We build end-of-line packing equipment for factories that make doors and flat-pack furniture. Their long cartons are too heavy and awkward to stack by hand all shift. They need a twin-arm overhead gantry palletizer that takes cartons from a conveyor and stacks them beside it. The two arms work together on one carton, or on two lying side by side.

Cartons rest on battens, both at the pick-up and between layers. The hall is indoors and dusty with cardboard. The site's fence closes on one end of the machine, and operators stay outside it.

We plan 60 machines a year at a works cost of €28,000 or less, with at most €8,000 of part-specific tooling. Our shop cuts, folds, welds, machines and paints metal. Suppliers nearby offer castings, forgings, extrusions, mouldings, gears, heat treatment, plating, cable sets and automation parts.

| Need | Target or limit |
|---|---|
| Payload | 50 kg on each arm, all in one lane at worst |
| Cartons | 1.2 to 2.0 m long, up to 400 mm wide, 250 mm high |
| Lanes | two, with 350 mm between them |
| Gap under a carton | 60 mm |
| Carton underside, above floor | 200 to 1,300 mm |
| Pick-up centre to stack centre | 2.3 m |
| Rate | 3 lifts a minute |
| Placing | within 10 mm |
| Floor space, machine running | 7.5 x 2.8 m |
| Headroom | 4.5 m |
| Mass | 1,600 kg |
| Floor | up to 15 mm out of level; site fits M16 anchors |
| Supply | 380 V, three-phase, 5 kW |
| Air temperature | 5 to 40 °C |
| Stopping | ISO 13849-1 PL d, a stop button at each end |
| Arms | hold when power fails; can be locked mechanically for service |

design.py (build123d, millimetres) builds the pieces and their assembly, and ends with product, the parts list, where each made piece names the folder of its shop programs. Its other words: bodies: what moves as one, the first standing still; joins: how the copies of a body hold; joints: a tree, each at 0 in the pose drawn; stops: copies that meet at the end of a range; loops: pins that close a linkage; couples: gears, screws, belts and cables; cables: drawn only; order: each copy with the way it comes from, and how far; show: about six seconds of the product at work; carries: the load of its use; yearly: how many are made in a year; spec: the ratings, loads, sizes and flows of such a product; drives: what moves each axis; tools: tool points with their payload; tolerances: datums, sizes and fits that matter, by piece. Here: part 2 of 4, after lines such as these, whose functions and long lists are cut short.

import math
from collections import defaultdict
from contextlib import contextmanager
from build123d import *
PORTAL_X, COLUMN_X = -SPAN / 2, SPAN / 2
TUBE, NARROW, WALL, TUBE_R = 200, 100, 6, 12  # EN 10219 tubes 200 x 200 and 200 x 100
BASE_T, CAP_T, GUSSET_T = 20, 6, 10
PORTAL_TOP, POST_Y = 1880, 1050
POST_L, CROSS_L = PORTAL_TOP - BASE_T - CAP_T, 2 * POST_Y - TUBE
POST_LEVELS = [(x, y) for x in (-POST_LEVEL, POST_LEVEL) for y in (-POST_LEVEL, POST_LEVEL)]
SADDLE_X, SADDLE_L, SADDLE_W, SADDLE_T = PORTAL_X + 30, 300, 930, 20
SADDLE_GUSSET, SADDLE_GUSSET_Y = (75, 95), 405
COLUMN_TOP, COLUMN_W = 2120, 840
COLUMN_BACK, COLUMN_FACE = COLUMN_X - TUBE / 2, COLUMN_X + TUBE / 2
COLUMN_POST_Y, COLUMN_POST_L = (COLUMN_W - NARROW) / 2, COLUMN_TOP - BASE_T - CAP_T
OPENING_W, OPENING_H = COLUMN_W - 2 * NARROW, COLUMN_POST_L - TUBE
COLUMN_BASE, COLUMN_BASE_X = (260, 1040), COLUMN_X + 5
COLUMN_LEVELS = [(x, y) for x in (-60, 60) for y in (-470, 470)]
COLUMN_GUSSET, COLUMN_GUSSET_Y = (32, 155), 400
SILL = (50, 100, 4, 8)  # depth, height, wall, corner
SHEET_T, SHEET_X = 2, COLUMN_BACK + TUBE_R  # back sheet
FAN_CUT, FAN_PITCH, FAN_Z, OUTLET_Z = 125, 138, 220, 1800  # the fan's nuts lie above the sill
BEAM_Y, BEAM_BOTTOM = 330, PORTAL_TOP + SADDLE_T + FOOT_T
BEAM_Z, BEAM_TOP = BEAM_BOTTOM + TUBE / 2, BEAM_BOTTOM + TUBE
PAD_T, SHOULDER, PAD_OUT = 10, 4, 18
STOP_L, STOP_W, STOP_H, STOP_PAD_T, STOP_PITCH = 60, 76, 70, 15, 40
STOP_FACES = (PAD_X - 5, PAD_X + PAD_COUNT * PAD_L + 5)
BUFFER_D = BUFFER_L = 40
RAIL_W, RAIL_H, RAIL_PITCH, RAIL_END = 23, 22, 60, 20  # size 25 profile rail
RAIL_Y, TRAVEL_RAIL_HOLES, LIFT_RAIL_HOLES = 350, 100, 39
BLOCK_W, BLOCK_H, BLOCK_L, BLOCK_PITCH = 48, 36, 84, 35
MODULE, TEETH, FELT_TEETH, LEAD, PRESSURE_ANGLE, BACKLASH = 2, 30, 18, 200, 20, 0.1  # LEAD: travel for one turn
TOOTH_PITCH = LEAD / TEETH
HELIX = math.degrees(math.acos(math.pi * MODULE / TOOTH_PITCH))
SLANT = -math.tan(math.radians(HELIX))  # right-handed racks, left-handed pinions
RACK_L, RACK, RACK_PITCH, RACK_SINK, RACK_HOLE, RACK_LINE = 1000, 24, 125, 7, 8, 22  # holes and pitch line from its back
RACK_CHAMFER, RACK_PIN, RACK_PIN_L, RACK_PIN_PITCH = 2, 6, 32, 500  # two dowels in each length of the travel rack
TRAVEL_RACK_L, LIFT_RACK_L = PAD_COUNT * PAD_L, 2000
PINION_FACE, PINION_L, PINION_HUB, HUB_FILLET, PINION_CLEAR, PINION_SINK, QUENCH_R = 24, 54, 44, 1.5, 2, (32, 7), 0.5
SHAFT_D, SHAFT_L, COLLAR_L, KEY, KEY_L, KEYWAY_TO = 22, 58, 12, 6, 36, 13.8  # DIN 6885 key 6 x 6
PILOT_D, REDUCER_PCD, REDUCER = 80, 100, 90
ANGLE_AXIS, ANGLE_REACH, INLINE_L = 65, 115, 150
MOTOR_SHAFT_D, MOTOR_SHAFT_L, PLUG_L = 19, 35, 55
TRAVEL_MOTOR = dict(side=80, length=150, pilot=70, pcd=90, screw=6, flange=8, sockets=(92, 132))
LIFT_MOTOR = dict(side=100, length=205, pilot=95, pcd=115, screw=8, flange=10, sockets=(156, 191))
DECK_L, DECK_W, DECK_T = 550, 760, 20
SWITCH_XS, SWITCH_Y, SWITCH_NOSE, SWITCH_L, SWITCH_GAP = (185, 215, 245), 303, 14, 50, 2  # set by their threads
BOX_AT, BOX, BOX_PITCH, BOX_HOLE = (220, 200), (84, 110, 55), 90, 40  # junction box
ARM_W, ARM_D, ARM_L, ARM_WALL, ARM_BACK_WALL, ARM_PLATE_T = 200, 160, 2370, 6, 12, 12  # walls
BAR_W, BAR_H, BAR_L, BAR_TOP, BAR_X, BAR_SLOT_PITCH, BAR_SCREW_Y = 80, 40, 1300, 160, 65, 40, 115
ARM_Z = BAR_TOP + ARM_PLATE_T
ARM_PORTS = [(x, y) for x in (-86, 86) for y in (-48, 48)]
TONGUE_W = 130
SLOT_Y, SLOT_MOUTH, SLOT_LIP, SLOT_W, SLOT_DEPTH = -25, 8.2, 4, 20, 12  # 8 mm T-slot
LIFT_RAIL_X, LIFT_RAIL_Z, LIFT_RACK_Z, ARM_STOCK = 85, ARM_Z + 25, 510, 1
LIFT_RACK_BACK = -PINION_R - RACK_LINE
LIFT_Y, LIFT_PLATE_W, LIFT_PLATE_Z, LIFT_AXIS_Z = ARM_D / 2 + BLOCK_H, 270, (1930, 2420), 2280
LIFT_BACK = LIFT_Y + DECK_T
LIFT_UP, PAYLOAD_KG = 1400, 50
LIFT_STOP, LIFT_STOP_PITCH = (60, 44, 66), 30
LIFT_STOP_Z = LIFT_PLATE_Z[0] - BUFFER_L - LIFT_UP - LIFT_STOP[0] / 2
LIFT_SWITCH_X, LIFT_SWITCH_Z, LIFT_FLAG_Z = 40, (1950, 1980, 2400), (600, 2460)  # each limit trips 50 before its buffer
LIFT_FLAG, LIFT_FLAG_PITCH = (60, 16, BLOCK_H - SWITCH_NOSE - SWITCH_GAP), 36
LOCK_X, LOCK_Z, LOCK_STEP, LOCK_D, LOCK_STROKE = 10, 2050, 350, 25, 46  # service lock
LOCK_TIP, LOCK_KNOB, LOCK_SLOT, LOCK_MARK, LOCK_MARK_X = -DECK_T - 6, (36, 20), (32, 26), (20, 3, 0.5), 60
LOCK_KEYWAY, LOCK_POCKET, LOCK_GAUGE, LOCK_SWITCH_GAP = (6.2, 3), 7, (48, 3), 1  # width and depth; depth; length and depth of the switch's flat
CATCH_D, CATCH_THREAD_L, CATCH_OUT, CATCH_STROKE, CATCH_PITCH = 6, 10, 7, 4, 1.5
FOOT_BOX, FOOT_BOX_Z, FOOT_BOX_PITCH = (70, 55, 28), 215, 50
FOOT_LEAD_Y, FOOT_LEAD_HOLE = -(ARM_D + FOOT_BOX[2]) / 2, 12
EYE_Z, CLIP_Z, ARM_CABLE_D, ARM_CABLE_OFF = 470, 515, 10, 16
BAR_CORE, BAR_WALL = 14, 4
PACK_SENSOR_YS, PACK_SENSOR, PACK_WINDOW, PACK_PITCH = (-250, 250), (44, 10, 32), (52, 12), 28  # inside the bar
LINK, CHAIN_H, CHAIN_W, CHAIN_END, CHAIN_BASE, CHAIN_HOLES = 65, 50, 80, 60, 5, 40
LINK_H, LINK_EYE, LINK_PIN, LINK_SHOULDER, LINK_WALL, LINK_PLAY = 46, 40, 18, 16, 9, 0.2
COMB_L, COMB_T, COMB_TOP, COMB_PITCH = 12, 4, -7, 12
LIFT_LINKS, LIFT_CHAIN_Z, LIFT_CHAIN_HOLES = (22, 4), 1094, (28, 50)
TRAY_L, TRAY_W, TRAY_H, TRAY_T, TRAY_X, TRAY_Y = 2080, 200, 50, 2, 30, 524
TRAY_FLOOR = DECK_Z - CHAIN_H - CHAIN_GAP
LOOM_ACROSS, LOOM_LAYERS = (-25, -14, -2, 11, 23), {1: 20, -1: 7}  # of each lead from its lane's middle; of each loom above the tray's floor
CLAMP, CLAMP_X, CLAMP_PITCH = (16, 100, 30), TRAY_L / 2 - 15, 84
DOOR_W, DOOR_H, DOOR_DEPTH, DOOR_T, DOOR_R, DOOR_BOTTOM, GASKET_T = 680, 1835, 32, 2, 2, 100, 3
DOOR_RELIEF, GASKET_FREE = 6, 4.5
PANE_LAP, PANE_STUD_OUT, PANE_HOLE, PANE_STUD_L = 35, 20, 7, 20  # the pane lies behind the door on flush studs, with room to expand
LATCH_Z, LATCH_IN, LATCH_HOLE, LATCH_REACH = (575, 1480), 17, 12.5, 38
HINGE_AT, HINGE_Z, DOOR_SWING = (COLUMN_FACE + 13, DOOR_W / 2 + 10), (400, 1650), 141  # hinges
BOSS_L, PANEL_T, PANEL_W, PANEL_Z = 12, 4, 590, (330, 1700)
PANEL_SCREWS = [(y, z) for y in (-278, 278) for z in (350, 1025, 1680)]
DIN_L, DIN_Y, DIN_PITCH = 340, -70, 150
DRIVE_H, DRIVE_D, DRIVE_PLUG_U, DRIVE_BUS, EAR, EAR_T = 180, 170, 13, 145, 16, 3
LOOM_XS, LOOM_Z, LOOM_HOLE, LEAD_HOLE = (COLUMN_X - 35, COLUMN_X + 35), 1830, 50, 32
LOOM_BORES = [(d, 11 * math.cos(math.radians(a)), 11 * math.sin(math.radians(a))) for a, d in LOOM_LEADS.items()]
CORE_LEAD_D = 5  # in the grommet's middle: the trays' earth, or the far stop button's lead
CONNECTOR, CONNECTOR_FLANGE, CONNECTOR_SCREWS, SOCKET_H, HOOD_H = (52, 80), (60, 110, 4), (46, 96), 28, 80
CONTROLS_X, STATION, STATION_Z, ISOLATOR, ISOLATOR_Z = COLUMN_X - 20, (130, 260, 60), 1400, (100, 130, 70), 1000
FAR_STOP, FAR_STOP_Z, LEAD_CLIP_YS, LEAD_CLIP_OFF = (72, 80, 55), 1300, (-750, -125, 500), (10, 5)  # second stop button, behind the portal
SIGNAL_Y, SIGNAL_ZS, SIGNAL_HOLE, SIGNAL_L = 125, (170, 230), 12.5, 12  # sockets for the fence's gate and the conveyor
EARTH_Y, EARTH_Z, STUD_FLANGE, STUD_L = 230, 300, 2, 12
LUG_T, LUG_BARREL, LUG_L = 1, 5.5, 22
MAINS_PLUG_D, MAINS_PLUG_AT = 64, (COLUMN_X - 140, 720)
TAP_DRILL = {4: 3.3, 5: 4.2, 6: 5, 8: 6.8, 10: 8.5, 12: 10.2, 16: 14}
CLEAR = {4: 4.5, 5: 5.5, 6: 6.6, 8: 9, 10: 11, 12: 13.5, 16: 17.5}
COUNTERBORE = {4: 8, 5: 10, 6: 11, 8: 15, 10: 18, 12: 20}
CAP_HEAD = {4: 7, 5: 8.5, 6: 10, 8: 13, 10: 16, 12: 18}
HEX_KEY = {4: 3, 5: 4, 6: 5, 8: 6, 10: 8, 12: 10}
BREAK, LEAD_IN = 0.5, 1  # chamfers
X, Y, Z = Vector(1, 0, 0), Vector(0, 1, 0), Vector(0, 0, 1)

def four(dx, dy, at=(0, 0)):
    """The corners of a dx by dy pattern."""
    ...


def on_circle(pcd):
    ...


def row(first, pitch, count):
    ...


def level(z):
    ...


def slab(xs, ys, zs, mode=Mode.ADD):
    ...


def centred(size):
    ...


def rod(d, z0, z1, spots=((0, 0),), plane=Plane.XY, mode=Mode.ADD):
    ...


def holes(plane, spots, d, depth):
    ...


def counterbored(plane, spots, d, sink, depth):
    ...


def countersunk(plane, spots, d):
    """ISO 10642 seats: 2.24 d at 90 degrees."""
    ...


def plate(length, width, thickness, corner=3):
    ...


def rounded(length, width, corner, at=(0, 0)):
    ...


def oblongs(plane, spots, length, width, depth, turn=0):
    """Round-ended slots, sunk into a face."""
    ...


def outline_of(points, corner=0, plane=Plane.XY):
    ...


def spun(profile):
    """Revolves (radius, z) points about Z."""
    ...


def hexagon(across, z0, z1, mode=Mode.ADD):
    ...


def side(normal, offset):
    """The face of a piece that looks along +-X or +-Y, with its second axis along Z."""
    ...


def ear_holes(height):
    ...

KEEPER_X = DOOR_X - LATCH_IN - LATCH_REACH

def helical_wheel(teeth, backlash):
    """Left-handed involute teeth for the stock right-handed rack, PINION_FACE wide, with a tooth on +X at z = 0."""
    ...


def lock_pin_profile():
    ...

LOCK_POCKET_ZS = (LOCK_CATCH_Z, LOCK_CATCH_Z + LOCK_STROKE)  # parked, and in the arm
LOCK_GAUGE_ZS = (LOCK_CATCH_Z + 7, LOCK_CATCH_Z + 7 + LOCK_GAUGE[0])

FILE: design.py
def make_lock_pin():
    """The catch drops into a pocket at each end of a keyway, which it never leaves; the switch sees the pin only when that is parked, and
    the flat at all other times. Keyway and flat lie on the neutral axis: the drive's peak and the load, 8.4 kN, bend it with 240 MPa."""
    (width, depth), keyed = LOCK_KEYWAY, side(-Y, LOCK_D / 2)
    with BuildPart() as p:
        spun(lock_pin_profile())
        oblongs(keyed, [(0, sum(LOCK_POCKET_ZS) / 2)], LOCK_STROKE + width, width, depth, turn=90)
        holes(keyed, [(0, z) for z in LOCK_POCKET_ZS], width, LOCK_POCKET)
        slab(centred(LOCK_D), (LOCK_D / 2 - LOCK_GAUGE[1], LOCK_D), LOCK_GAUGE_ZS, Mode.SUBTRACT)
    return p.part


# ================================================================ arm
def t_slot(at, outward):
    """An 8 mm T-slot whose mouth lies at that point of the section."""
    half = [(SLOT_MOUTH / 2, 0), (SLOT_MOUTH / 2, SLOT_LIP), (SLOT_W / 2, SLOT_LIP), (SLOT_W / 2, 7), (4.5, SLOT_DEPTH)]
    across = Z.cross(outward)
    points = [Vector(at) + across * u - outward * depth for u, depth in half + [(-u, depth) for u, depth in half[::-1]]]
    return outline_of([(v.X, v.Y) for v in points])


ARM_RIB = (RAIL_W / 2 - LIFT_RAIL_X, LIFT_RACK_BACK)  # the shoulder of the first rail and of the rack


def arm_section():
    """As extruded, with stock on the rear face and on both flanks of its rib."""
    inner = ARM_W / 2 - ARM_WALL
    with BuildSketch() as room:
        add(outline_of([(x, y) for x, y in ((-inner, ARM_WALL - ARM_D / 2), (inner, ARM_WALL - ARM_D / 2),
                                            (inner, ARM_D / 2 - ARM_BACK_WALL), (-inner, ARM_D / 2 - ARM_BACK_WALL))]))
        with Locations(*ARM_PORTS):
            Rectangle(19, 19, mode=Mode.SUBTRACT)
        with Locations((-inner, SLOT_Y), (inner, SLOT_Y)):
            Rectangle(22, 30, mode=Mode.SUBTRACT)
        fillet(room.vertices(), 2)
    with BuildSketch() as section:
        with Locations((0, ARM_STOCK / 2)):
            Rectangle(ARM_W, ARM_D + ARM_STOCK)
        fillet(section.vertices().group_by(Axis.Y)[0], 6)
        with Locations((sum(ARM_RIB) / 2, (ARM_D + SHOULDER) / 2)):
            Rectangle(ARM_RIB[1] - ARM_RIB[0] + 2 * ARM_STOCK, SHOULDER)
        add(room.sketch, mode=Mode.SUBTRACT)
        for way in (-1, 1):
            add(t_slot((way * ARM_W / 2, SLOT_Y), X * way), mode=Mode.SUBTRACT)
        with Locations(*ARM_PORTS):
            Circle(TAP_DRILL[10] / 2, mode=Mode.SUBTRACT)
    return section.sketch


ARM_SEATS = [(-ARM_W / 2, ARM_RIB[0]), (ARM_RIB[1], ARM_W / 2)]  # the second rail floats, and is tightened as the arm runs through its blocks
ARM_THREADS = {  # in the rear face, at (x, height)
    6: [(x, z) for x in (-LIFT_RAIL_X, LIFT_RAIL_X) for z in row(LIFT_RAIL_Z + RAIL_END, RAIL_PITCH, LIFT_RAIL_HOLES)]
       + [(LIFT_RACK_BACK + RACK_HOLE, z) for z in row(LIFT_RACK_Z + RACK_PITCH / 2, RACK_PITCH, LIFT_RACK_L // RACK_PITCH)],
    10: [(0, LIFT_STOP_Z + v) for v in centred(LIFT_STOP_PITCH)],
    5: [(LIFT_SWITCH_X, z + v) for z in LIFT_FLAG_Z for v in centred(LIFT_FLAG_PITCH)]}
ARM_RACK_PINS = [(LIFT_RACK_BACK + RACK_HOLE, LIFT_RACK_Z + LIFT_RACK_L / 2)]
ARM_LOCK_SLOTS = [(LOCK_X, z) for z in row(LOCK_Z, -LOCK_STEP, LIFT_UP // LOCK_STEP + 1)]
ARM_LOCK_MARKS = [(LOCK_MARK_X, z - LOCK_Z + LIFT_PLATE_Z[0]) for _, z in ARM_LOCK_SLOTS]  # level with the lift plate's lower edge, the pin goes in
ARM_BACK = side(Y, ARM_D / 2)
FOOT_BOX_SCREWS = [(x, FOOT_BOX_Z - ARM_Z) for x in centred(FOOT_BOX_PITCH)]
PORT_THREAD = 24


def on_arm_back(spots):
    return [(-x, z - ARM_Z) for x, z in spots]


def make_arm_profile():
    with BuildPart() as p:
        extrude(arm_section(), ARM_L)
        for seat in ARM_SEATS:
            slab(seat, (ARM_D / 2, ARM_D / 2 + SHOULDER), (0, ARM_L), Mode.SUBTRACT)
        for d, spots in ARM_THREADS.items():
            holes(ARM_BACK, on_arm_back(spots), d, ARM_BACK_WALL)
        holes(ARM_BACK, on_arm_back(ARM_RACK_PINS), RACK_PIN, ARM_BACK_WALL)
        oblongs(ARM_BACK, on_arm_back(ARM_LOCK_SLOTS), *LOCK_SLOT, ARM_BACK_WALL, turn=90)
        oblongs(ARM_BACK, on_arm_back(ARM_LOCK_MARKS), *LOCK_MARK)
        holes(side(-Y, ARM_D / 2), FOOT_BOX_SCREWS, 4, ARM_WALL)
        holes(level(ARM_L), ARM_PORTS, 10, PORT_THREAD)
        holes(Plane.XY.reverse(), ARM_PORTS, 10, PORT_THREAD)
    return p.part


def make_arm_cap():
    """Its tongue lands on the upper buffer, so the arm can't drop out."""
    w, d, tongue, reach = ARM_W / 2, ARM_D / 2, TONGUE_W / 2, LIFT_BACK + 12
    with BuildPart() as p:
        extrude(outline_of([(-w, -d), (w, -d), (w, d), (tongue, d), (tongue, reach), (-tongue, reach), (-tongue, d), (-w, d)], 6), ARM_PLATE_T)
        countersunk(level(ARM_PLATE_T), ARM_PORTS, 10)
    return p.part


BAR_SCREWS = four(BAR_SLOT_PITCH, 2 * BAR_SCREW_Y, (BAR_X, 0))
FOOT_LEAD_WAYS = [(BAR_X, y) for y in (FOOT_LEAD_Y, -FOOT_LEAD_Y)]  # one for each hand


def make_foot_plate():
    """Drawn with its underside up; the ears carry the bar."""
    w, d, near, far, ear = ARM_W / 2, ARM_D / 2, BAR_X - BAR_W / 2, BAR_X + BAR_W / 2, BAR_SCREW_Y + 20
    with BuildPart() as p:
        extrude(outline_of([(-w, -d), (near, -d), (near, -ear), (far, -ear), (far, ear), (near, ear), (near, d), (-w, d)], 6), ARM_PLATE_T)
        countersunk(level(ARM_PLATE_T), ARM_PORTS, 10)
        holes(level(ARM_PLATE_T), BAR_SCREWS, CLEAR[8], ARM_PLATE_T)
        holes(level(ARM_PLATE_T), FOOT_LEAD_WAYS, FOOT_LEAD_HOLE, ARM_PLATE_T)
    return p.part


def bar_section():
    with BuildSketch() as section:
        RectangleRounded(BAR_W, BAR_H, 4)
        RectangleRounded(BAR_CORE, BAR_H - 2 * BAR_WALL, 2, mode=Mode.SUBTRACT)
        for way in (-1, 1):
            add(t_slot((way * BAR_W / 2, 0), X * way), mode=Mode.SUBTRACT)
            for x in centred(BAR_SLOT_PITCH):
                add(t_slot((x, way * BAR_H / 2), Y * way), mode=Mode.SUBTRACT)
        with GridLocations(BAR_SLOT_PITCH, 0, 2, 1):
            Circle(TAP_DRILL[12] / 2, mode=Mode.SUBTRACT)
    return section.sketch


BAR_FACE, BAR_UNDERSIDE = side(-Y, BAR_H / 2), side(Y, BAR_H / 2)
BAR_WINDOWS, BAR_LEAD_WAY = [(0, BAR_L / 2 + y) for y in PACK_SENSOR_YS], [(0, BAR_L / 2 + FOOT_LEAD_Y)]
BAR_SENSOR_SCREWS = [(0, z + v) for _, z in BAR_WINDOWS for v in centred(PACK_PITCH)]


def make_foot_bar():
    """Long cartons lie across both bars, before and behind the arms. Nothing stands above the carrying face: the pack sensors and their
    leads lie in the core, and look up through two windows. The slots take the stops of other jobs."""
    with BuildPart() as p:
        extrude(bar_section(), BAR_L)
        oblongs(BAR_FACE, BAR_WINDOWS, *PACK_WINDOW, BAR_WALL + 1, turn=90)
        holes(BAR_FACE, BAR_LEAD_WAY, FOOT_LEAD_HOLE, BAR_WALL + 1)
        countersunk(BAR_UNDERSIDE, BAR_SENSOR_SCREWS, 4)
    return p.part


LIFT_STOP_GRIP, LIFT_FLAG_GRIP = 38, 14


def make_lift_stop():
    with BuildPart() as p:
        slab(centred(LIFT_STOP[0]), centred(LIFT_STOP[1]), (0, LIFT_STOP[2]))
        counterbored(level(LIFT_STOP[2]), [(u, 0) for u in centred(LIFT_STOP_PITCH)], 10, LIFT_STOP[2] - LIFT_STOP_GRIP, LIFT_STOP[2])
    return p.part


def make_lift_flag():
    with BuildPart() as p:
        slab(centred(LIFT_FLAG[0]), centred(LIFT_FLAG[1]), (0, LIFT_FLAG[2]))
        counterbored(level(LIFT_FLAG[2]), [(u, 0) for u in centred(LIFT_FLAG_PITCH)], 5, LIFT_FLAG[2] - LIFT_FLAG_GRIP, LIFT_FLAG[2])
    return p.part


# ================================================================ bought: guides, racks, drives
def rail_section(play=0.0):
    half = [(RAIL_W / 2, 0), (RAIL_W / 2, 6), (8, 9.5), (8, 12), (RAIL_W / 2, 15.5), (RAIL_W / 2, 19.5), (9, RAIL_H)]
    half = [(y + play, z + play * (z == RAIL_H)) for y, z in half]
    return outline_of(half + [(-y, z) for y, z in half[::-1]], plane=Plane.YZ)


def make_rail(count):
    # a travel rail is two butted lengths, and every screw hole has a cap
    with BuildPart() as p:
        extrude(rail_section(), (count - 1) * RAIL_PITCH + 2 * RAIL_END, dir=X)
        counterbored(level(RAIL_H), [(x, 0) for x in row(RAIL_END, RAIL_PITCH, count)], 6, 9, RAIL_H)
    return p.part


def make_guide_block():
    """Steel body between two return caps with wipers; z = 0 is the rail's seat."""
    with BuildPart() as p:
        slab(centred(58), centred(BLOCK_W), (5.5, BLOCK_H))
        slab(centred(BLOCK_L - 5), centred(BLOCK_W - 1), (6, BLOCK_H - 1))
        slab(centred(BLOCK_L), centred(BLOCK_W - 4), (6, BLOCK_H - 3))
        rod(6, BLOCK_L / 2, BLOCK_L / 2 + 9, [(0, 28)], Plane.YZ)  # grease nipple
        extrude(rail_section(0.03), BLOCK_L, dir=X, both=True, mode=Mode.SUBTRACT)
        holes(level(BLOCK_H), four(BLOCK_PITCH, BLOCK_PITCH), 6, 8)
    return p.part


def rack_holes(length, pitch):
    return [(x, RACK_HOLE - RACK_LINE) for x in row(pitch / 2, pitch, length // pitch)]


def make_rack(length, pin_pitch):
    """A helical rack; y = 0 is the pitch line."""
    # the travel rack's 1 m lengths, butted end to end, are drawn as one
    flank = math.tan(math.radians(PRESSURE_ANGLE)) / math.cos(math.radians(HELIX))
    root, tip = TOOTH_PITCH / 4 + 1.25 * MODULE * flank, TOOTH_PITCH / 4 - MODULE * flank
    tooth = [(-root, -1.25 * MODULE), (-tip, MODULE), (tip, MODULE), (root, -1.25 * MODULE)]
    points = [(0, -1.25 * MODULE), *((x + u, v) for x in row(TOOTH_PITCH / 2, TOOTH_PITCH, round(length / TOOTH_PITCH)) for u, v in tooth),
              (length, -1.25 * MODULE), (length, -RACK_LINE), (0, -RACK_LINE)]
    section = Face(Wire.make_polygon([(x - SLANT * RACK / 2, y) for x, y in points[::-1]]))
    with BuildPart() as seat:
        rod(CLEAR[6], 0, RACK)
        rod(COUNTERBORE[6], RACK - RACK_SINK, RACK)
    with BuildPart() as pin:
        rod(RACK_PIN, 0, RACK)
    with BuildPart() as p:
        extrude(section, RACK * math.hypot(1, SLANT), dir=(SLANT, 0, 1), clean=False)
        for z, way in ((0, 1), (RACK, -1)):
            corner = outline_of([(-RACK_LINE, z), (RACK_CHAMFER - RACK_LINE, z), (-RACK_LINE, z + way * RACK_CHAMFER)], plane=Plane.YZ.offset(-RACK))
            extrude(corner, length + 2 * RACK, dir=X, mode=Mode.SUBTRACT, clean=False)
        for hole, pitch in ((seat, RACK_PITCH), (pin, pin_pitch)):
            with Locations(*rack_holes(length, pitch)):
                add(hole.part, mode=Mode.SUBTRACT, clean=False)
    return p.part


PLAY = 0.04  # of the bearings inside bought units
CARRIER_D, CARRIER_Z, HUB_D, SUN_D, BEVEL_D = 64, (22, 44), 52, 24, 42
HUB_SCREW = (17, -18)  # off the axis, and behind the motor's flange
ADAPTER = Plane((ANGLE_REACH, 0, ANGLE_AXIS), Z, X)


def reducer_front():
    plate(REDUCER, REDUCER, 20, 8)
    rod(PILOT_D, -10, 0)


def reducer_inside(face, reach, motor):
    """The room of the planet carrier and the input, the motor's seat, and the tapped holes of both flanges."""
    rod(30 + PLAY, -10, CARRIER_Z[0], mode=Mode.SUBTRACT)
    rod(CARRIER_D + 2, CARRIER_Z[0] - PLAY, CARRIER_Z[1] + PLAY, mode=Mode.SUBTRACT)
    holes(face, [(0, 0)], motor["pilot"], 4)
    holes(face, [(0, 0)], HUB_D + PLAY, 50 + PLAY)
    holes(face, [(0, 0)], SUN_D + 1, reach)
    holes(face, on_circle(motor["pcd"]), motor["screw"], 18)
    rod(11, 0, REDUCER, [HUB_SCREW], Plane(face.origin, face.y_dir, face.x_dir), Mode.SUBTRACT)  # reaches the hub's screw
    holes(Plane.XY.reverse(), on_circle(REDUCER_PCD), 6, 13)


def make_travel_reducer():
    with BuildPart() as p:
        reducer_front()
        rod(REDUCER - 4, 20, 46)
        extrude(rounded(REDUCER, REDUCER, 8).moved(Pos(0, 0, 46)), ANGLE_AXIS + REDUCER / 2 - 46)
        rod(76, -ANGLE_REACH + 30, -30, plane=ADAPTER)
        extrude(ADAPTER * rounded(REDUCER - 6, REDUCER - 6, 6), -30)
        reducer_inside(ADAPTER, ANGLE_REACH - 10, TRAVEL_MOTOR)
        rod(BEVEL_D + 1, -ANGLE_REACH + 10, -ANGLE_REACH + 34, plane=ADAPTER, mode=Mode.SUBTRACT)
    return p.part


def make_lift_reducer():
    with BuildPart() as p:
        reducer_front()
        rod(REDUCER - 2, 20, INLINE_L - 40)
        rod(REDUCER, 45, 90)
        extrude(level(INLINE_L) * rounded(LIFT_MOTOR["side"], LIFT_MOTOR["side"], 12), -40)
        reducer_inside(level(INLINE_L), INLINE_L - CARRIER_Z[1], LIFT_MOTOR)
    return p.part


KEY_Z = -(COLLAR_L + SHAFT_L) / 2


def key_outline():
    with BuildSketch(Plane((KEYWAY_TO - 0.3 - KEY, 0, KEY_Z), Z, X)) as outline:
        SlotOverall(KEY_L, KEY)
    return outline.sketch


def make_reducer_output():
    with BuildPart() as p:
        spun([(0, -SHAFT_L), (SHAFT_D / 2 - 1, -SHAFT_L), (SHAFT_D / 2, 1 - SHAFT_L), (SHAFT_D / 2, -COLLAR_L), (15, -COLLAR_L),
              (15, CARRIER_Z[0]), (CARRIER_D / 2, CARRIER_Z[0]), (CARRIER_D / 2, CARRIER_Z[1]), (0, CARRIER_Z[1])])
        extrude(key_outline(), KEY, mode=Mode.SUBTRACT)
        rod(8, -SHAFT_L, 22 - SHAFT_L, mode=Mode.SUBTRACT)
    return p.part


def make_key():
    with BuildPart() as p:
        extrude(key_outline(), KEY)
        chamfer(p.faces().sort_by(Axis.X)[-1].edges(), 0.3)
    return p.part


def make_reducer_input(reach, bevel):
    """Clamp hub and sun or bevel shaft; z = 0 is the motor's flange."""
    with BuildPart() as p:
        rod(HUB_D, -50, -6)
        rod(SUN_D, -reach, -50)
        if bevel:
            rod(BEVEL_D - PLAY, -reach, 20 - reach)
        rod(MOTOR_SHAFT_D, -MOTOR_SHAFT_L - 2, 0, mode=Mode.SUBTRACT)
        slab(centred(1.5), (0, HUB_D), (-MOTOR_SHAFT_L, 0), Mode.SUBTRACT)
        for d, start in ((5, -HUB_D), (CLEAR[5], 0), (COUNTERBORE[5], 6)):
            rod(d, start, HUB_D, [HUB_SCREW], Plane.YZ, Mode.SUBTRACT)
    return p.part


PLUG_THREADS = (23, 17)  # M23 power, M17 encoder


def make_motor(side, length, pilot, pcd, screw, flange, sockets):
    """Flange, stator housing with room for the brake if there is one, encoder cap and two sockets."""
    cap = length - 32
    with BuildPart() as p:
        plate(side, side, flange, 6)
        rod(pilot, -3, 0)
        with BuildSketch(level(flange)) as body:
            Rectangle(side, side)
            with Locations(*on_circle(pcd + 8)):
                Rectangle(2 * screw + 8, 2 * screw + 8, mode=Mode.SUBTRACT)
            with Locations(*four(side, side)):
                Rectangle(2 * screw + 8, 2 * screw + 8, mode=Mode.SUBTRACT)
        extrude(amount=cap - flange)
        rod(side - 8, cap, length)
        chamfer(p.edges().group_by(Axis.Z)[-1], 3)
        for d, z in zip(PLUG_THREADS, sockets):
            rod(d + 3, side / 2 - 8, side / 2 + 4, [(0, z)], Plane.YZ)
            rod(d, side / 2 + 4, side / 2 + 16, [(0, z)], Plane.YZ)
        holes(level(flange), on_circle(pcd), CLEAR[screw], flange + 3)
        rod(20 + PLAY, -3, length - 8, mode=Mode.SUBTRACT)
        for d, z0, z1 in rotor_steps(side, length):
            rod(d + 1, z0 - PLAY, z1 + PLAY, mode=Mode.SUBTRACT)
    return p.part


def rotor_steps(side, length):
    """Magnet stack, brake disc (lift motor only) and encoder disc."""
    brake = [(0.7 * side, length - 70, length - 62)] if side == LIFT_MOTOR["side"] else []
    return [(0.55 * side, 25, 95), *brake, (36, length - 18, length - 15)]


def make_rotor(side, length, **_):
    with BuildPart() as p:
        rod(MOTOR_SHAFT_D, -MOTOR_SHAFT_L, -3)
        rod(20, -3, length - 10)
        for step in rotor_steps(side, length):
            rod(*step)
    return p.part


def make_plug(thread):
    """z = 0 is the socket's shoulder."""
    with BuildPart() as p:
        r = thread / 2 + 2
        spun([(0, 12), (thread / 2, 12), (thread / 2, 0), (r, 0), (r, 18), (r - 2, 18), (r - 2, 38), (r - 4, PLUG_L - 4), (0, PLUG_L - 4)])
    return p.part


def make_felt_pinion():
    with BuildPart() as p:
        add(helical_wheel(FELT_TEETH, 3 * BACKLASH))
        rod(12.1, 0, PINION_FACE, mode=Mode.SUBTRACT)
    return p.part


def make_felt_axle():
    """z = 0 is the felt's face; grease comes down its blind bore, and through a cross hole into the felt."""
    top, outlet = BLOCK_H - PINION_CLEAR, PINION_FACE / 2
    with BuildPart() as p:
        spun([(0, -1.2), (8, -1.2), (8, -0.2), (6, -0.2), (6, PINION_FACE + 0.2), (8, PINION_FACE + 0.2), (8, top), (5, top), (5, top + 10), (0, top + 10)])
        rod(4, outlet - 3, top + 10, mode=Mode.SUBTRACT)
        rod(3, -8, 8, [(0, outlet)], Plane.YZ, Mode.SUBTRACT)
    return p.part


def make_lubricator():
    with BuildPart() as p:
        spun([(0, -9), (5, -9), (5, 0), (9, 0), (9, 8), (20, 20), (20, 72), (16, 80), (0, 80)])
    return p.part


def make_buffer():
    with BuildPart() as p:
        rod(BUFFER_D, 0, BUFFER_L)
        fillet(p.edges().sort_by(Axis.Z)[-1], 6)
        rod(8, -14, 0)
    return p.part


def side_plates(sketch, inner, outer, mode=Mode.ADD):
    """The same outline on both sides of a chain, between these distances from its middle."""
    for way in (-1, 1):
        extrude(sketch.moved(Pos(0, way * inner, 0)), outer - inner, dir=Y * way, mode=mode)


def pivots(d, xs=(0, LINK)):
    with BuildSketch(Plane.XZ) as rounds:
        with Locations(*((x, 0) for x in xs)):
            Circle(d / 2)
    return rounds.sketch


CHAIN_EDGE = CHAIN_W / 2
CHAIN_INSIDE, CHAIN_LAP = CHAIN_EDGE - LINK_WALL, CHAIN_EDGE - LINK_WALL / 2


def make_chain_link(inner):
    """Inner links carry hollow pins, outer links the eyes; the first pivot is the origin."""
    with BuildSketch(Plane.XZ) as band:
        with Locations((LINK / 2, 0)):
            SlotCenterToCenter(LINK, LINK_EYE)
    with BuildSketch(Plane.XZ) as waist:
        with Locations((LINK / 2, 0)):
            Rectangle(LINK - 2 * LINK_SHOULDER, LINK_H)
        with Locations((0, 0), (LINK, 0)):
            Circle(LINK_EYE / 2 + LINK_PLAY, mode=Mode.SUBTRACT)
    with BuildPart() as p:
        side_plates(waist.sketch, CHAIN_INSIDE, CHAIN_EDGE)
        if inner:
            side_plates(band.sketch, CHAIN_INSIDE, CHAIN_LAP - LINK_PLAY)
            side_plates(pivots(LINK_PIN), CHAIN_INSIDE, CHAIN_EDGE)
        else:
            side_plates(band.sketch, CHAIN_LAP, CHAIN_EDGE)
        side_plates(pivots(LINK_PIN - 4 if inner else LINK_PIN + LINK_PLAY), CHAIN_INSIDE, CHAIN_EDGE, Mode.SUBTRACT)
        for way in (-1, 1):
            slab((LINK / 2 - 12, LINK / 2 + 12), centred(2 * CHAIN_INSIDE), (way * LINK_H / 2, way * (LINK_H / 2 - 4)))
    return p.part


ALONG_BRACKET = [(-u, 0) for u in LIFT_CHAIN_HOLES]
ACROSS_BRACKET = [(-CHAIN_END / 2, v) for v in centred(CHAIN_HOLES)]


def make_chain_bracket():
    """Its eye is the origin, and it is screwed down through its floor. The comb behind it takes the pull off the leads."""
    # the tie round each lead and finger is left out
    floor = CHAIN_BASE - CHAIN_H / 2
    with BuildPart() as p:
        for way in (-1, 1):
            slab((-CHAIN_END, -LINK_SHOULDER), (way * CHAIN_LAP, way * CHAIN_EDGE), centred(CHAIN_H))
            slab((-LINK_SHOULDER, 0), (way * CHAIN_LAP, way * CHAIN_EDGE), centred(LINK_EYE))
        side_plates(pivots(LINK_EYE, [0]), CHAIN_LAP, CHAIN_EDGE)
        side_plates(pivots(LINK_PIN + LINK_PLAY, [0]), CHAIN_LAP, CHAIN_EDGE, Mode.SUBTRACT)
        slab((-CHAIN_END, -LINK_SHOULDER), centred(CHAIN_W), (-CHAIN_H / 2, floor))
        slab((-CHAIN_END, COMB_T - CHAIN_END), centred(CHAIN_W), (floor, COMB_TOP))
        for y in row(-2 * COMB_PITCH, COMB_PITCH, 5):
            slab((-CHAIN_END - COMB_L, -CHAIN_END), (y - COMB_T, y + COMB_T), (COMB_TOP - COMB_T, COMB_TOP))
        holes(level(floor), ALONG_BRACKET + ACROSS_BRACKET, CLEAR[6], CHAIN_BASE)
    return p.part


# ================================================================ bought: sensors, electrics, door fittings
def make_barrel_sensor():
    """M12 x 1; z = 0 is its face."""
    with BuildPart() as p:
        rod(12, 0, SWITCH_L - 5)
        rod(9, SWITCH_L - 5, SWITCH_L)
    return p.part


SENSOR, SENSOR_GRIP = (56, 26, 20), 9


def make_block_sensor():
    with BuildPart() as p:
        plate(*SENSOR, 3)
        rod(12, SENSOR[2], SENSOR[2] + 2, [(17, 0)])
        counterbored(level(SENSOR[2]), [(0, 0)], 6, SENSOR[2] - SENSOR_GRIP, SENSOR[2])
    return p.part


PACK_SCREWS, PACK_THREAD = [(u, 0) for u in centred(PACK_PITCH)], 8


def make_pack_sensor():
    """Its lens ends 3 under the bar's carrying face."""
    with BuildPart() as p:
        plate(*PACK_SENSOR, 3)
        rod(8, PACK_SENSOR[2], PACK_SENSOR[2] + 1, [(u, 0) for u in centred(12)])
        holes(Plane.XY.reverse(), PACK_SCREWS, 4, PACK_THREAD)
    return p.part


CATCH_COLLAR, CATCH_TOP = (-6, -3), 16


def make_catch_body():
    """Indexing plunger; z = 0 is the seat of its hexagon."""
    with BuildPart() as p:
        rod(12, -CATCH_THREAD_L, CATCH_TOP)
        hexagon(17, 0, 5)
        rod(CATCH_D + PLAY, -CATCH_THREAD_L, CATCH_TOP, mode=Mode.SUBTRACT)
        rod(9 + PLAY, CATCH_COLLAR[0], CATCH_COLLAR[1] + CATCH_STROKE, mode=Mode.SUBTRACT)
    return p.part


def make_catch_pin():
    with BuildPart() as p:
        tip, r, knob = -CATCH_THREAD_L - CATCH_OUT, CATCH_D / 2, CATCH_TOP + 1
        spun([(0, tip), (r - BREAK, tip), (r, tip + BREAK), (r, knob), (7, knob), (7, knob + 8), (12.5, knob + 12), (12.5, knob + 16), (10, knob + 18), (0, knob + 18)])
        rod(9, *CATCH_COLLAR)
    return p.part


def make_lead_clip():
    across, off = LEAD_CLIP_OFF
    with BuildPart() as p:
        slab(centred(10), (-across, 5), (0, 1.5))
        rod(2 * off, -5, 5, [(-across, off)], Plane.YZ)
        rod(CORE_LEAD_D, -5, 5, [(-across, off)], Plane.YZ, Mode.SUBTRACT)
        holes(level(1.5), [(0, 0)], CLEAR[4], 1.5)
    return p.part


def make_lead_clamp():
    """Grips both looms where they enter the tray."""
    length, width, height = CLAMP
    with BuildPart() as p:
        plate(length, width, height, 3)
        for (d, *_), across in zip(LOOM_BORES, LOOM_ACROSS):
            rod(d, -length, length, [(across, z) for z in LOOM_LAYERS.values()], Plane.YZ, Mode.SUBTRACT)
        holes(level(height), [(0, v) for v in centred(CLAMP_PITCH)], CLEAR[6], height)
    return p.part

def make_cable_clip():
    with BuildPart() as p:
        slab((-10, 30), centred(24), (0, 5))
        slab((12, 30), centred(24), (5, ARM_CABLE_OFF))
        rod(24, 12, 30, [(0, ARM_CABLE_OFF)], Plane.YZ)
        rod(ARM_CABLE_D + 0.5, 12, 30, [(0, ARM_CABLE_OFF)], Plane.YZ, Mode.SUBTRACT)
        holes(level(5), [(0, 0)], CLEAR[6], 5)
    return p.part


def make_slot_nut(d):
    """z = 0 is the profile's face."""
    half = [(7.5, -SLOT_LIP), (7.5, -8), (4.5, 0.8 - SLOT_DEPTH)]
    with BuildPart() as p:
        extrude(outline_of(half + [(-u, v) for u, v in half[::-1]], plane=Plane.YZ), 10, both=True)
        holes(Plane.XY, [(0, 0)], d, SLOT_DEPTH)
    return p.part


BOX_GRIP = 10


def make_junction_box():
    with BuildPart() as p:
        plate(*BOX, 6)
        extrude(level(BOX[2] - 12) * (rounded(BOX[0], BOX[1], 6) - rounded(BOX[0] - 2, BOX[1] - 2, 5)), 1, mode=Mode.SUBTRACT)  # the lid's seam
        counterbored(level(BOX[2]), [(0, v) for v in centred(BOX_PITCH)], 4, BOX[2] - BOX_GRIP, BOX[2])
    return p.part


def make_foot_box():
    with BuildPart() as p:
        plate(*FOOT_BOX, 4)
        for v in (-17, 17):
            slab(centred(56), (v - 5, v + 5), (FOOT_BOX[2], FOOT_BOX[2] + 3))
        holes(level(FOOT_BOX[2]), [(x, 0) for x in centred(FOOT_BOX_PITCH)], CLEAR[4], FOOT_BOX[2])
    return p.part


def cased(w, h, d):
    """A case with a screw ear at each end."""
    plate(w, h, d, 2)
    slab(centred(min(w - 6, 40)), centred(h + 2 * EAR), (0, EAR_T))
    holes(level(EAR_T), ear_holes(h), CLEAR[4], EAR_T)


def make_servo_drive(w, h, d):
    """Book shape: only the display faces the door. Motor and encoder plug in on top; mains, earth, signals and bus underneath."""
    with BuildPart() as p:
        cased(w, h, 12)
        plate(w, h - 24, d, 2)
        for z in row(16, 8, 6):
            slab((w / 2 - 6, w / 2), centred(h), (z, z + 4), Mode.SUBTRACT)  # heat sink
        slab((-w / 2 + 8, w / 2 - 8), (h / 2 - 45, h / 2 - 25), (d - 1, d), Mode.SUBTRACT)  # display
        for u in (-DRIVE_PLUG_U, DRIVE_PLUG_U):
            slab((u - 7, u + 7), centred(h), (12, DRIVE_BUS - 15))  # plug-in terminals
            slab((u - 7, u + 7), (-h / 2, 0), (DRIVE_BUS - 6, DRIVE_BUS + 6))  # bus plugs
    return p.part


def make_finned_case(w, h, d):
    with BuildPart() as p:
        cased(w, h, d)
        for x in row(-w / 2 + 5, 8, int(w - 6) // 8):
            slab((x, x + 4), centred(h), (d - 4, d), Mode.SUBTRACT)
    return p.part


def make_din_rail():
    """EN 60715 TH 35 x 7.5."""
    half = [(13.5, 0), (13.5, 6.5), (17.5, 6.5), (17.5, 7.5), (12.5, 7.5), (12.5, 1)]
    with BuildPart() as p:
        extrude(outline_of(half + [(-y, z) for y, z in half[::-1]], plane=Plane.YZ), DIN_L / 2, both=True)
        holes(level(1), [(x, 0) for x in row(-DIN_PITCH, DIN_PITCH, 3)], CLEAR[5], 1)
    return p.part


def make_din_device(w, h, d, poles):
    """A case with a row of screw terminals on each shoulder, and two hooks for the 35 mm rail."""
    shoulder = 0.75 * d
    with BuildPart() as p:
        slab(centred(w), centred(h), (7.5, shoulder))
        slab(centred(w), centred(h - 32), (shoulder, d))
        for way in (-1, 1):
            hook = [(17.55, 7.5), (17.55, 6.45), (16.9, 6.45), (17.55, 3.5), (19.5, 3.5), (19.5, 7.5)]
            extrude(outline_of([(way * y, z) for y, z in hook], plane=Plane.YZ), w / 2, both=True)
        holes(level(shoulder), [(x, y) for x in row(w / poles / 2 - w / 2, w / poles, poles) for y in centred(h - 16)], 5, 6)
    return p.part


def make_operator_station():
    with BuildPart() as p:
        cased(*STATION)
        d = STATION[2]
        slab(centred(110), (25, 115), (d, d + 3))  # touch screen
        slab(centred(96), (40, 100), (d + 2, d + 3), Mode.SUBTRACT)
        rod(26, d, d + 10, [(x, -15) for x in (-40, 0, 40)])  # start, stop, reset
        rod(24, d, d + 16, [(0, -80)])
        rod(40, d + 16, d + 28, [(0, -80)])  # emergency stop
    return p.part


def make_stop_button():
    with BuildPart() as p:
        cased(*FAR_STOP)
        d = FAR_STOP[2]
        rod(24, d, d + 16)
        rod(40, d + 16, d + 28)
    return p.part


def make_loom_socket():
    """Its floor covers the post's hole; z = 0 is the post's face."""
    with BuildPart() as p:
        plate(*CONNECTOR_FLANGE, 5)
        plate(*CONNECTOR, SOCKET_H, 6)
        extrude(level(SOCKET_H) * rounded(CONNECTOR[0] - 10, CONNECTOR[1] - 10, 3), -12, mode=Mode.SUBTRACT)
        for way in (-1, 1):
            slab((way * CONNECTOR[0] / 2, way * (CONNECTOR[0] / 2 + 3)), centred(CONNECTOR[1] - 20), (SOCKET_H - 14, SOCKET_H + 12))  # locking levers
        holes(level(CONNECTOR_FLANGE[2]), four(*CONNECTOR_SCREWS), CLEAR[4], CONNECTOR_FLANGE[2])
    return p.part


def make_loom_plug():
    """A hood with a split gland on its end, in which each lead can be changed by itself."""
    with BuildPart() as p:
        extrude(level(SOCKET_H) * rounded(*CONNECTOR, 6), HOOD_H - SOCKET_H - 10)
        extrude(level(SOCKET_H) * rounded(CONNECTOR[0] - 10.4, CONNECTOR[1] - 10.4, 3), -11)
        rod(LOOM_HOLE - 4, HOOD_H - 10, HOOD_H)
    return p.part


def make_signal_socket():
    """M12 panel socket; z = 0 is the sheet's outside, and z runs inward."""
    with BuildPart() as p:
        rod(12, -14, SIGNAL_L)
        hexagon(17, -5, 0)
        rod(8, -14, -6, mode=Mode.SUBTRACT)
    return p.part


def make_isolator():
    with BuildPart() as p:
        cased(*ISOLATOR)
        d = ISOLATOR[2]
        rod(60, d, d + 10)
        slab(centred(14), centred(58), (d + 10, d + 28))
        rod(28, ISOLATOR[1] / 2, ISOLATOR[1] / 2 + 22, [(-28, 45)], side(-Y, 0))  # gland of the supply cord
    return p.part


def make_louvre(depth):
    """Filter grille; with depth it carries a fan behind. z = 0 is the sheet's outside."""
    with BuildPart() as p:
        plate(FAN_PITCH + 14, FAN_PITCH + 14, 5, 6)
        extrude(rounded(FAN_CUT - 1, FAN_CUT - 1, 3), -depth)
        rod(FAN_CUT - 9, -depth, 0, mode=Mode.SUBTRACT)
        for y in row(-52, 12, 9):
            slab(centred(104), (y, y + 8), (0, 5), Mode.SUBTRACT)
        if depth > 40:
            rod(44, -depth, -depth + 30)
            with Locations(*(Rot(0, 0, a) * Pos(40, 0, 15 - depth) * Rot(35, 0, 0) for a in row(0, 72, 5))):
                Box(40, 30, 2)
        holes(level(5), four(FAN_PITCH, FAN_PITCH), CLEAR[4], 5)
    return p.part


def make_grommet(hole, bores):
    """A membrane that seals round each lead and grips it; bores: (diameter, x, y)."""
    with BuildPart() as p:
        r = hole / 2
        spun([(r - 3, -WALL - 2), (r + 2, -WALL - 2), (r + 2, -WALL), (r, -WALL), (r, 0), (r + 3, 0), (r + 3, 2), (0, 2), (0, -1), (r - 3, -1)])
        for d, x, y in bores:
            holes(level(2), [(x, y)], d, 3)
    return p.part


def make_foot_bush():
    """Lines the leads' way through the foot plate and the bar's wall; its barb catches in the core."""
    r, bore, grip = FOOT_LEAD_HOLE / 2, FOOT_LEAD_HOLE / 2 - 1.2, ARM_PLATE_T + BAR_WALL
    with BuildPart() as p:
        spun([(bore, -grip - 2), (r - 0.5, -grip - 2), (r + 0.6, -grip), (r, -grip), (r, 0), (r + 2, 0), (r + 2, 1.5), (bore, 1.5)])
    return p.part


def make_door_gasket():
    with BuildPart() as p:
        slab(centred(DOOR_W + 8), centred(DOOR_H + 8), (0, GASKET_FREE))
        slab(centred(DOOR_W - 14), centred(DOOR_H - 14), (0, GASKET_FREE), Mode.SUBTRACT)
    return p.part


KNUCKLE, CLIP_GROOVE, CLIP_T, CLIP_LIFT = 50, 6, 0.7, 1  # DIN 6799 clip, above the door's knuckle


def make_hinge_pin():
    with BuildPart() as p:
        rod(14, -KNUCKLE, 0)
        slab((COLUMN_FACE - HINGE_AT[0], 0), centred(8), (-KNUCKLE, 0))
        rod(8, 0, KNUCKLE + CLIP_LIFT)
        rod(CLIP_GROOVE, KNUCKLE, KNUCKLE + CLIP_LIFT + 2)
        rod(8, KNUCKLE + CLIP_LIFT + CLIP_T + 0.05, KNUCKLE + CLIP_LIFT + 3)
    return p.part


def make_hinge_socket():
    with BuildPart() as p:
        rod(14, 0, KNUCKLE)
        slab(centred(8), (DOOR_W / 2 - HINGE_AT[1], 0), (0, KNUCKLE))
        rod(8.1, 0, KNUCKLE, mode=Mode.SUBTRACT)
    return p.part


def make_hinge_clip():
    with BuildPart() as p:
        rod(12, 0, CLIP_T)
        rod(CLIP_GROOVE, 0, CLIP_T, mode=Mode.SUBTRACT)
        slab((0, 7), centred(5.2), (0, CLIP_T), Mode.SUBTRACT)
    return p.part


LATCH_L = 27


def make_latch_body():
    """z = 0 is the outside of the door's flange, and z runs inward."""
    with BuildPart() as p:
        spun([(3.55, -4), (9, -4), (9, 0), (6, 0), (6, LATCH_L), (3.55, LATCH_L)])
    return p.part


def make_latch_spindle():
    with BuildPart() as p:
        rod(7, -5, LATCH_L + 3)
        rod(11, -6, -4.05)
        slab(centred(11), centred(1.6), (-6, -4.8), Mode.SUBTRACT)  # for a screwdriver
    return p.part


def make_latch_hook():
    """Its long finger wedges the door onto the gasket at 15 degrees or less. Shut, the hook lies on the keeper pin; open, its back meets the door."""
    back, finger, seat = LATCH_IN - DOOR_T, LATCH_REACH + 4.1, level(LATCH_L + 0.05)
    with BuildPart() as p:
        rod(18, 0, 3, plane=seat)
        extrude(outline_of([(0, 4), (finger, 4), (finger, -16), (finger + 2, -22), (finger + 8, -22), (finger + 8, back), (0, back)], plane=seat), 3)
        rod(7, 0, 3, plane=seat, mode=Mode.SUBTRACT)
    return p.part


def make_mains_plug():
    with BuildPart() as p:
        spun([(0, 0), (12, 0), (22, 30), (28, 50), (MAINS_PLUG_D / 2, 90), (MAINS_PLUG_D / 2, 100), (28, 100), (28, 140), (25, 140), (25, 104), (0, 104)])
        rod(5, 104, 135, [(15 * math.cos(a), 15 * math.sin(a)) for a in row(0, math.tau / 5, 5)])
    return p.part


def make_weld_boss():
    with BuildPart() as p:
        rod(18, 0, BOSS_L)
        rod(8, 0, BOSS_L, mode=Mode.SUBTRACT)
    return p.part


def make_earth_stud():
    with BuildPart() as p:
        rod(16, 0, STUD_FLANGE)
        rod(6, STUD_FLANGE, STUD_FLANGE + STUD_L)
    return p.part


def make_window_stud():
    with BuildPart() as p:
        spun([(0, 0), (2.5, 0), (2.5, PANE_STUD_L - 0.6), (1.9, PANE_STUD_L), (0, PANE_STUD_L)])
    return p.part


def make_ring_lug():
    with BuildPart() as p:
        rod(11, 0, LUG_T)
        slab((0, LUG_L), centred(LUG_BARREL - 1), (0, LUG_T))
        rod(LUG_BARREL, LUG_L - 11, LUG_L, [(0, LUG_BARREL / 2 + 0.2)], Plane.YZ)
        rod(WASHERS[6][0], 0, LUG_T, mode=Mode.SUBTRACT)
    return p.part


def make_screw(standard, d, length):
    with BuildPart() as p:
        r, key = d / 2, HEX_KEY.get(d)
        shank = [(0, -length), (r - 0.6, -length), (r, 0.6 - length)]
        if standard == "ISO4762":
            spun(shank + [(r, 0), (CAP_HEAD[d] / 2, 0), (CAP_HEAD[d] / 2, d), (0, d)])
            hexagon(key, 0.45 * d, d, Mode.SUBTRACT)
        elif standard == "ISO7380":
            spun(shank + [(r, 0), (0.875 * d, 0), (0.875 * d, 0.15 * d), (0.42 * d, 0.55 * d), (0, 0.55 * d)])
            hexagon(key - 1, 0.2 * d, 0.55 * d, Mode.SUBTRACT)
        elif standard == "ISO10642":
            spun(shank + [(r, -0.62 * d), (1.12 * d, 0), (0, 0)])
            hexagon({4: 2.5, 8: 5, 10: 6}[d], -0.44 * d, 0, Mode.SUBTRACT)
        else:
            spun(shank + [(r, 0), (0, 0)])
            hexagon({6: 10, 16: 24}[d], 0, {6: 4, 16: 10}[d])
    return p.part


def make_nut(d, across, height, collar=0):
    """collar: the height of a lock nut's nylon ring."""
    with BuildPart() as p:
        hexagon(across, 0, height)
        if collar:
            rod(0.9 * across, height, height + collar)
        rod(d, 0, height + collar, mode=Mode.SUBTRACT)
    return p.part


WASHERS = {5: (5.3, 15, 1.2), 6: (6.4, 11, 0.7), 8: (8.4, 16, 1.6), 12: (13, 24, 2.5), 16: (17, 40, 6)}  # ISO 7093, DIN 6798, ISO 7089 twice, DIN 7349


def make_washer(d):
    bore, outside, thickness = WASHERS[d]
    with BuildPart() as p:
        rod(outside, 0, thickness)
        rod(bore, 0, thickness, mode=Mode.SUBTRACT)
    return p.part


PULL_THREADS, PULL_OVER = {6: 4, 12: 6}, 0.01  # ISO 8735 dowels, m6 in H7, which are drawn by a thread in their upper end


def make_dowel(d, length):
    with BuildPart() as p:
        rod(d + PULL_OVER * (d in PULL_THREADS), 0, length)
        chamfer(p.edges().filter_by(GeomType.CIRCLE), d / 10)
        if d in PULL_THREADS:
            holes(level(length), [(0, 0)], PULL_THREADS[d], 2 * PULL_THREADS[d])
    return p.part


# ================================================================ where each copy goes, in the order of assembly
PLACES, BODIES, STANDARD = defaultdict(list), {"frame": []}, {}
ORDER, JOINS, JOINTS, COUPLES, STOPS, DRIVES, TOOLS, LOOPS, CABLES = [], [], [], [], [], [], [], [], []
BENCHES = [ORDER]


def frame(origin, x=X, z=Z):
    return Plane(origin, x, z).location


def normal(place):
    return Plane(place).z_dir


def listed(vector):
    return [round(v, 4) for v in Vector(vector)]


def on(place, spots, z=0):
    return [place * Pos(x, y, z) for x, y in spots]


def under(place, spots, z=0):
    return [place * Pos(x, y, z) * Rot(180, 0, 0) for x, y in spots]


def lay(piece, body, places):
    """Gives the piece a copy at each place, and returns their names."""
    names = []
    for place in places if isinstance(places, list) else [places]:
        PLACES[piece].append(place)
        names.append(f"{piece}-{len(PLACES[piece])}")
    BODIES.setdefault(body, []).extend(names)
    return names


def step(names, way, travel, **how):
    BENCHES[-1].append({"put": names, "from": listed(way), "travel": travel, **how})


def put(piece, body, places, way=None, travel=60, **how):
    """Lays the copies and fits them in one step, along their own z unless a way is given."""
    names = lay(piece, body, places)
    step(names, way or normal(PLACES[piece][-1]), travel, **how)
    return names


def bring(piece, body, place, *moves):
    """Lays a copy that comes in by these moves (listed from its place outward)."""
    BENCHES[-1].append({"put": lay(piece, body, place), "path": [listed(move) for move in moves]})


@contextmanager
def aside(name, *moves):
    """What is put inside is built on a bench, and then comes in by these moves (listed from its place outward)."""
    BENCHES.append([])
    yield
    steps = BENCHES.pop()
    BENCHES[-1] += [{"group": name, "steps": steps}, {"put": ["@" + name], "path": [listed(move) for move in moves]}]


def join(kind, names, others):
    JOINS.extend([a, b, kind] for a in names for b in others)


def pair(kind, names, others):
    JOINS.extend([a, b, kind] for a, b in zip(names, others))


def screws(kind, d, length, body, places, washer=False, room=2):
    # on carriages, arms and pinions they go in with medium thread locker, which no join names
    standard = {"Cap screw": "ISO4762", "Button screw": "ISO7380", "Countersunk screw": "ISO10642", "Hex bolt": "ISO4017"}[kind]
    STANDARD[f"{kind} M{d}x{length}"] = f"{standard} M{d}x{length}"
    if washer:
        STANDARD[f"Washer M{d}"] = f"ISO7089 M{d}"
        put(f"Washer M{d}", body, places, travel=20)
        places = [place * Pos(0, 0, WASHERS[d][2]) for place in places]
    return put(f"{kind} M{d}x{length}", body, places, travel=length + room)


def dowels(d, length, body, places):
    # m6 pins in reamed H7 holes, kept by retaining compound in the piece that "press" names
    if d not in PULL_THREADS:
        STANDARD[f"Dowel {d}x{length}"] = f"ISO2338 {d}x{length}"
    return put(f"Dowel {d}x{length}", body, places, travel=length + 10)


def locked_bolts(d, length, body, tips, seat):
    """Hex bolts whose tips lie at these places, each with a lock nut that far above its tip."""
    STANDARD[f"Nut M{d}"] = f"ISO4032 M{d}"
    put(f"Nut M{d}", body, [tip * Pos(0, 0, seat) for tip in tips], travel=20)
    screws("Hex bolt", d, length, body, [tip * Pos(0, 0, length) for tip in tips])


def through_bolts(d, length, body, places, grip, room=2):
    STANDARD[f"Lock nut M{d}"] = f"ISO10511 M{d}"
    screws("Button screw", d, length, body, places, room=room)
    put(f"Lock nut M{d}", body, [place * Pos(0, 0, -grip) * Rot(180, 0, 0) for place in places], travel=length + room)


def earth_lugs(body, stud, turns):
    """Clamps a ring lug on the stud for each of these turns, and returns where their leads enter."""
    lugs = [stud * Pos(0, 0, STUD_FLANGE + k * LUG_T) * Rot(0, 0, turn) for k, turn in enumerate(turns)]
    for lug in lugs:
        put("Ring lug", body, lug, travel=20)
    put("Toothed washer", body, lugs[-1] * Pos(0, 0, LUG_T), travel=20)
    put("Nut M6", body, lugs[-1] * Pos(0, 0, LUG_T + WASHERS[6][2]), travel=20)
    return [(lug * Pos(LUG_L, 0, LUG_BARREL / 2)).position for lug in lugs]


def sensors(piece, body, faces, nose):
    """Barrel sensors screwed in from these faces until their noses lie that far behind, each with a lock nut."""
    STANDARD["Thin nut M12"] = "ISO4035 M12x1"
    put(piece, body, [face * Pos(0, 0, -nose) for face in faces], travel=nose + 2)
    put("Thin nut M12", body, faces, travel=SWITCH_L - nose + 2)


def build_portal():
    with aside("portal", Z * 100):
        feet = [frame((PORTAL_X, y, 0)) for y in (-POST_Y, POST_Y)]
        cross = put("Cross member", "frame", frame((PORTAL_X, -CROSS_L / 2, PORTAL_TOP - TUBE / 2), Z, Y), Z)
        posts = put("Portal post", "frame", [foot * Pos(0, 0, BASE_T) for foot in feet], X, 300)
        join("weld", posts, cross)
        pair("weld", put("Post base", "frame", feet, -Z), posts)
        pair("weld", put("Post cap", "frame", [foot * Pos(0, 0, BASE_T + POST_L) for foot in feet]), posts)
        saddle = put("Saddle", "frame", frame((SADDLE_X, 0, PORTAL_TOP)))
        join("weld", saddle, cross)
        ribs = [frame((PORTAL_X + TUBE / 2, y - GUSSET_T / 2, PORTAL_TOP), X, Y) for y in (-SADDLE_GUSSET_Y, SADDLE_GUSSET_Y)]
        join("weld", put("Saddle gusset", "frame", ribs, X, 100), saddle + cross)
    locked_bolts(16, 60, "frame", [spot for foot in feet for spot in on(foot, POST_LEVELS)], BASE_T)


def facing_out(x, y=0, z=0):
    """A frame in the cabinet: x across it, y up, z toward the door."""
    return frame((x, y, z), Y, X)


FLANGES = [frame((COLUMN_BACK, y, BEAM_Z), -Y, -X) for y in (-BEAM_Y, BEAM_Y)]
HINGES = [frame((*HINGE_AT, z)) for z in HINGE_Z]


def build_column():
    floor = frame((COLUMN_BASE_X, 0, 0))
    with aside("column", Z * 100):
        base = put("Column base", "frame", floor)
        front = put("Front post", "frame", frame((COLUMN_X, -COLUMN_POST_Y, BASE_T)))
        rear = put("Rear post", "frame", frame((COLUMN_X, COLUMN_POST_Y, BASE_T)))
        head = put("Column head", "frame", frame((COLUMN_X, -OPENING_W / 2, BASE_T + OPENING_H + TUBE / 2), Z, Y), Z, 250)
        sill = put("Sill", "frame", frame((COLUMN_FACE - SILL[0] / 2, -OPENING_W / 2, BASE_T + SILL[1] / 2), X, Y), X, 100)
        top = put("Column top", "frame", frame((COLUMN_X, 0, COLUMN_TOP - CAP_T)))
        sheet = put("Back sheet", "frame", facing_out(SHEET_X, 0, BASE_T), -X)
        # MIG beads all round fill the grooves at the tubes' corners and are ground flush under the gasket; no bead is drawn
        join("weld", base + head + sill + top + sheet, front + rear)
        pads = put("Column pad", "frame", FLANGES)
        pair("weld", pads, front + rear)
        join("weld", pads, head)
        ribs = put("Column gusset", "frame", [frame((COLUMN_FACE, y + GUSSET_T / 2, BASE_T), X, -Y) for y in (-COLUMN_GUSSET_Y, COLUMN_GUSSET_Y)], X)
        pair("weld", ribs, front + rear)
        join("weld", ribs, base)
        inside = facing_out(SHEET_X + SHEET_T)
        join("weld", put("Weld boss", "frame", on(inside, PANEL_SCREWS)) + put("Earth stud", "frame", on(inside, [(EARTH_Y, EARTH_Z)])), sheet)
        join("weld", put("Hinge pin", "frame", HINGES, X), rear)
    locked_bolts(16, 60, "frame", on(floor, COLUMN_LEVELS), BASE_T)
    keepers = [frame((KEEPER_X, -OPENING_W / 2 - WALL, z), X, Y) for z in LATCH_Z]
    join("press", dowels(8, 20, "frame", keepers), front)


TRAVEL_MIN, TRAVEL_MAX = STOP_FACES[0] + BUFFER_L + DECK_L / 2, STOP_FACES[1] - BUFFER_L - DECK_L / 2
SPACING = DECK_L + BUFFER_L
STOP_PLACES = [frame((x - way * STOP_L / 2, y, BEAM_TOP), X * way) for x, way in zip(STOP_FACES, (1, -1)) for y in (-BEAM_Y, BEAM_Y)]
TRAYS = [frame((x, TRAY_Y, TRAY_FLOOR - TRAY_T)) for x in row(TRAY_X - TRAY_L, TRAY_L, 3)]
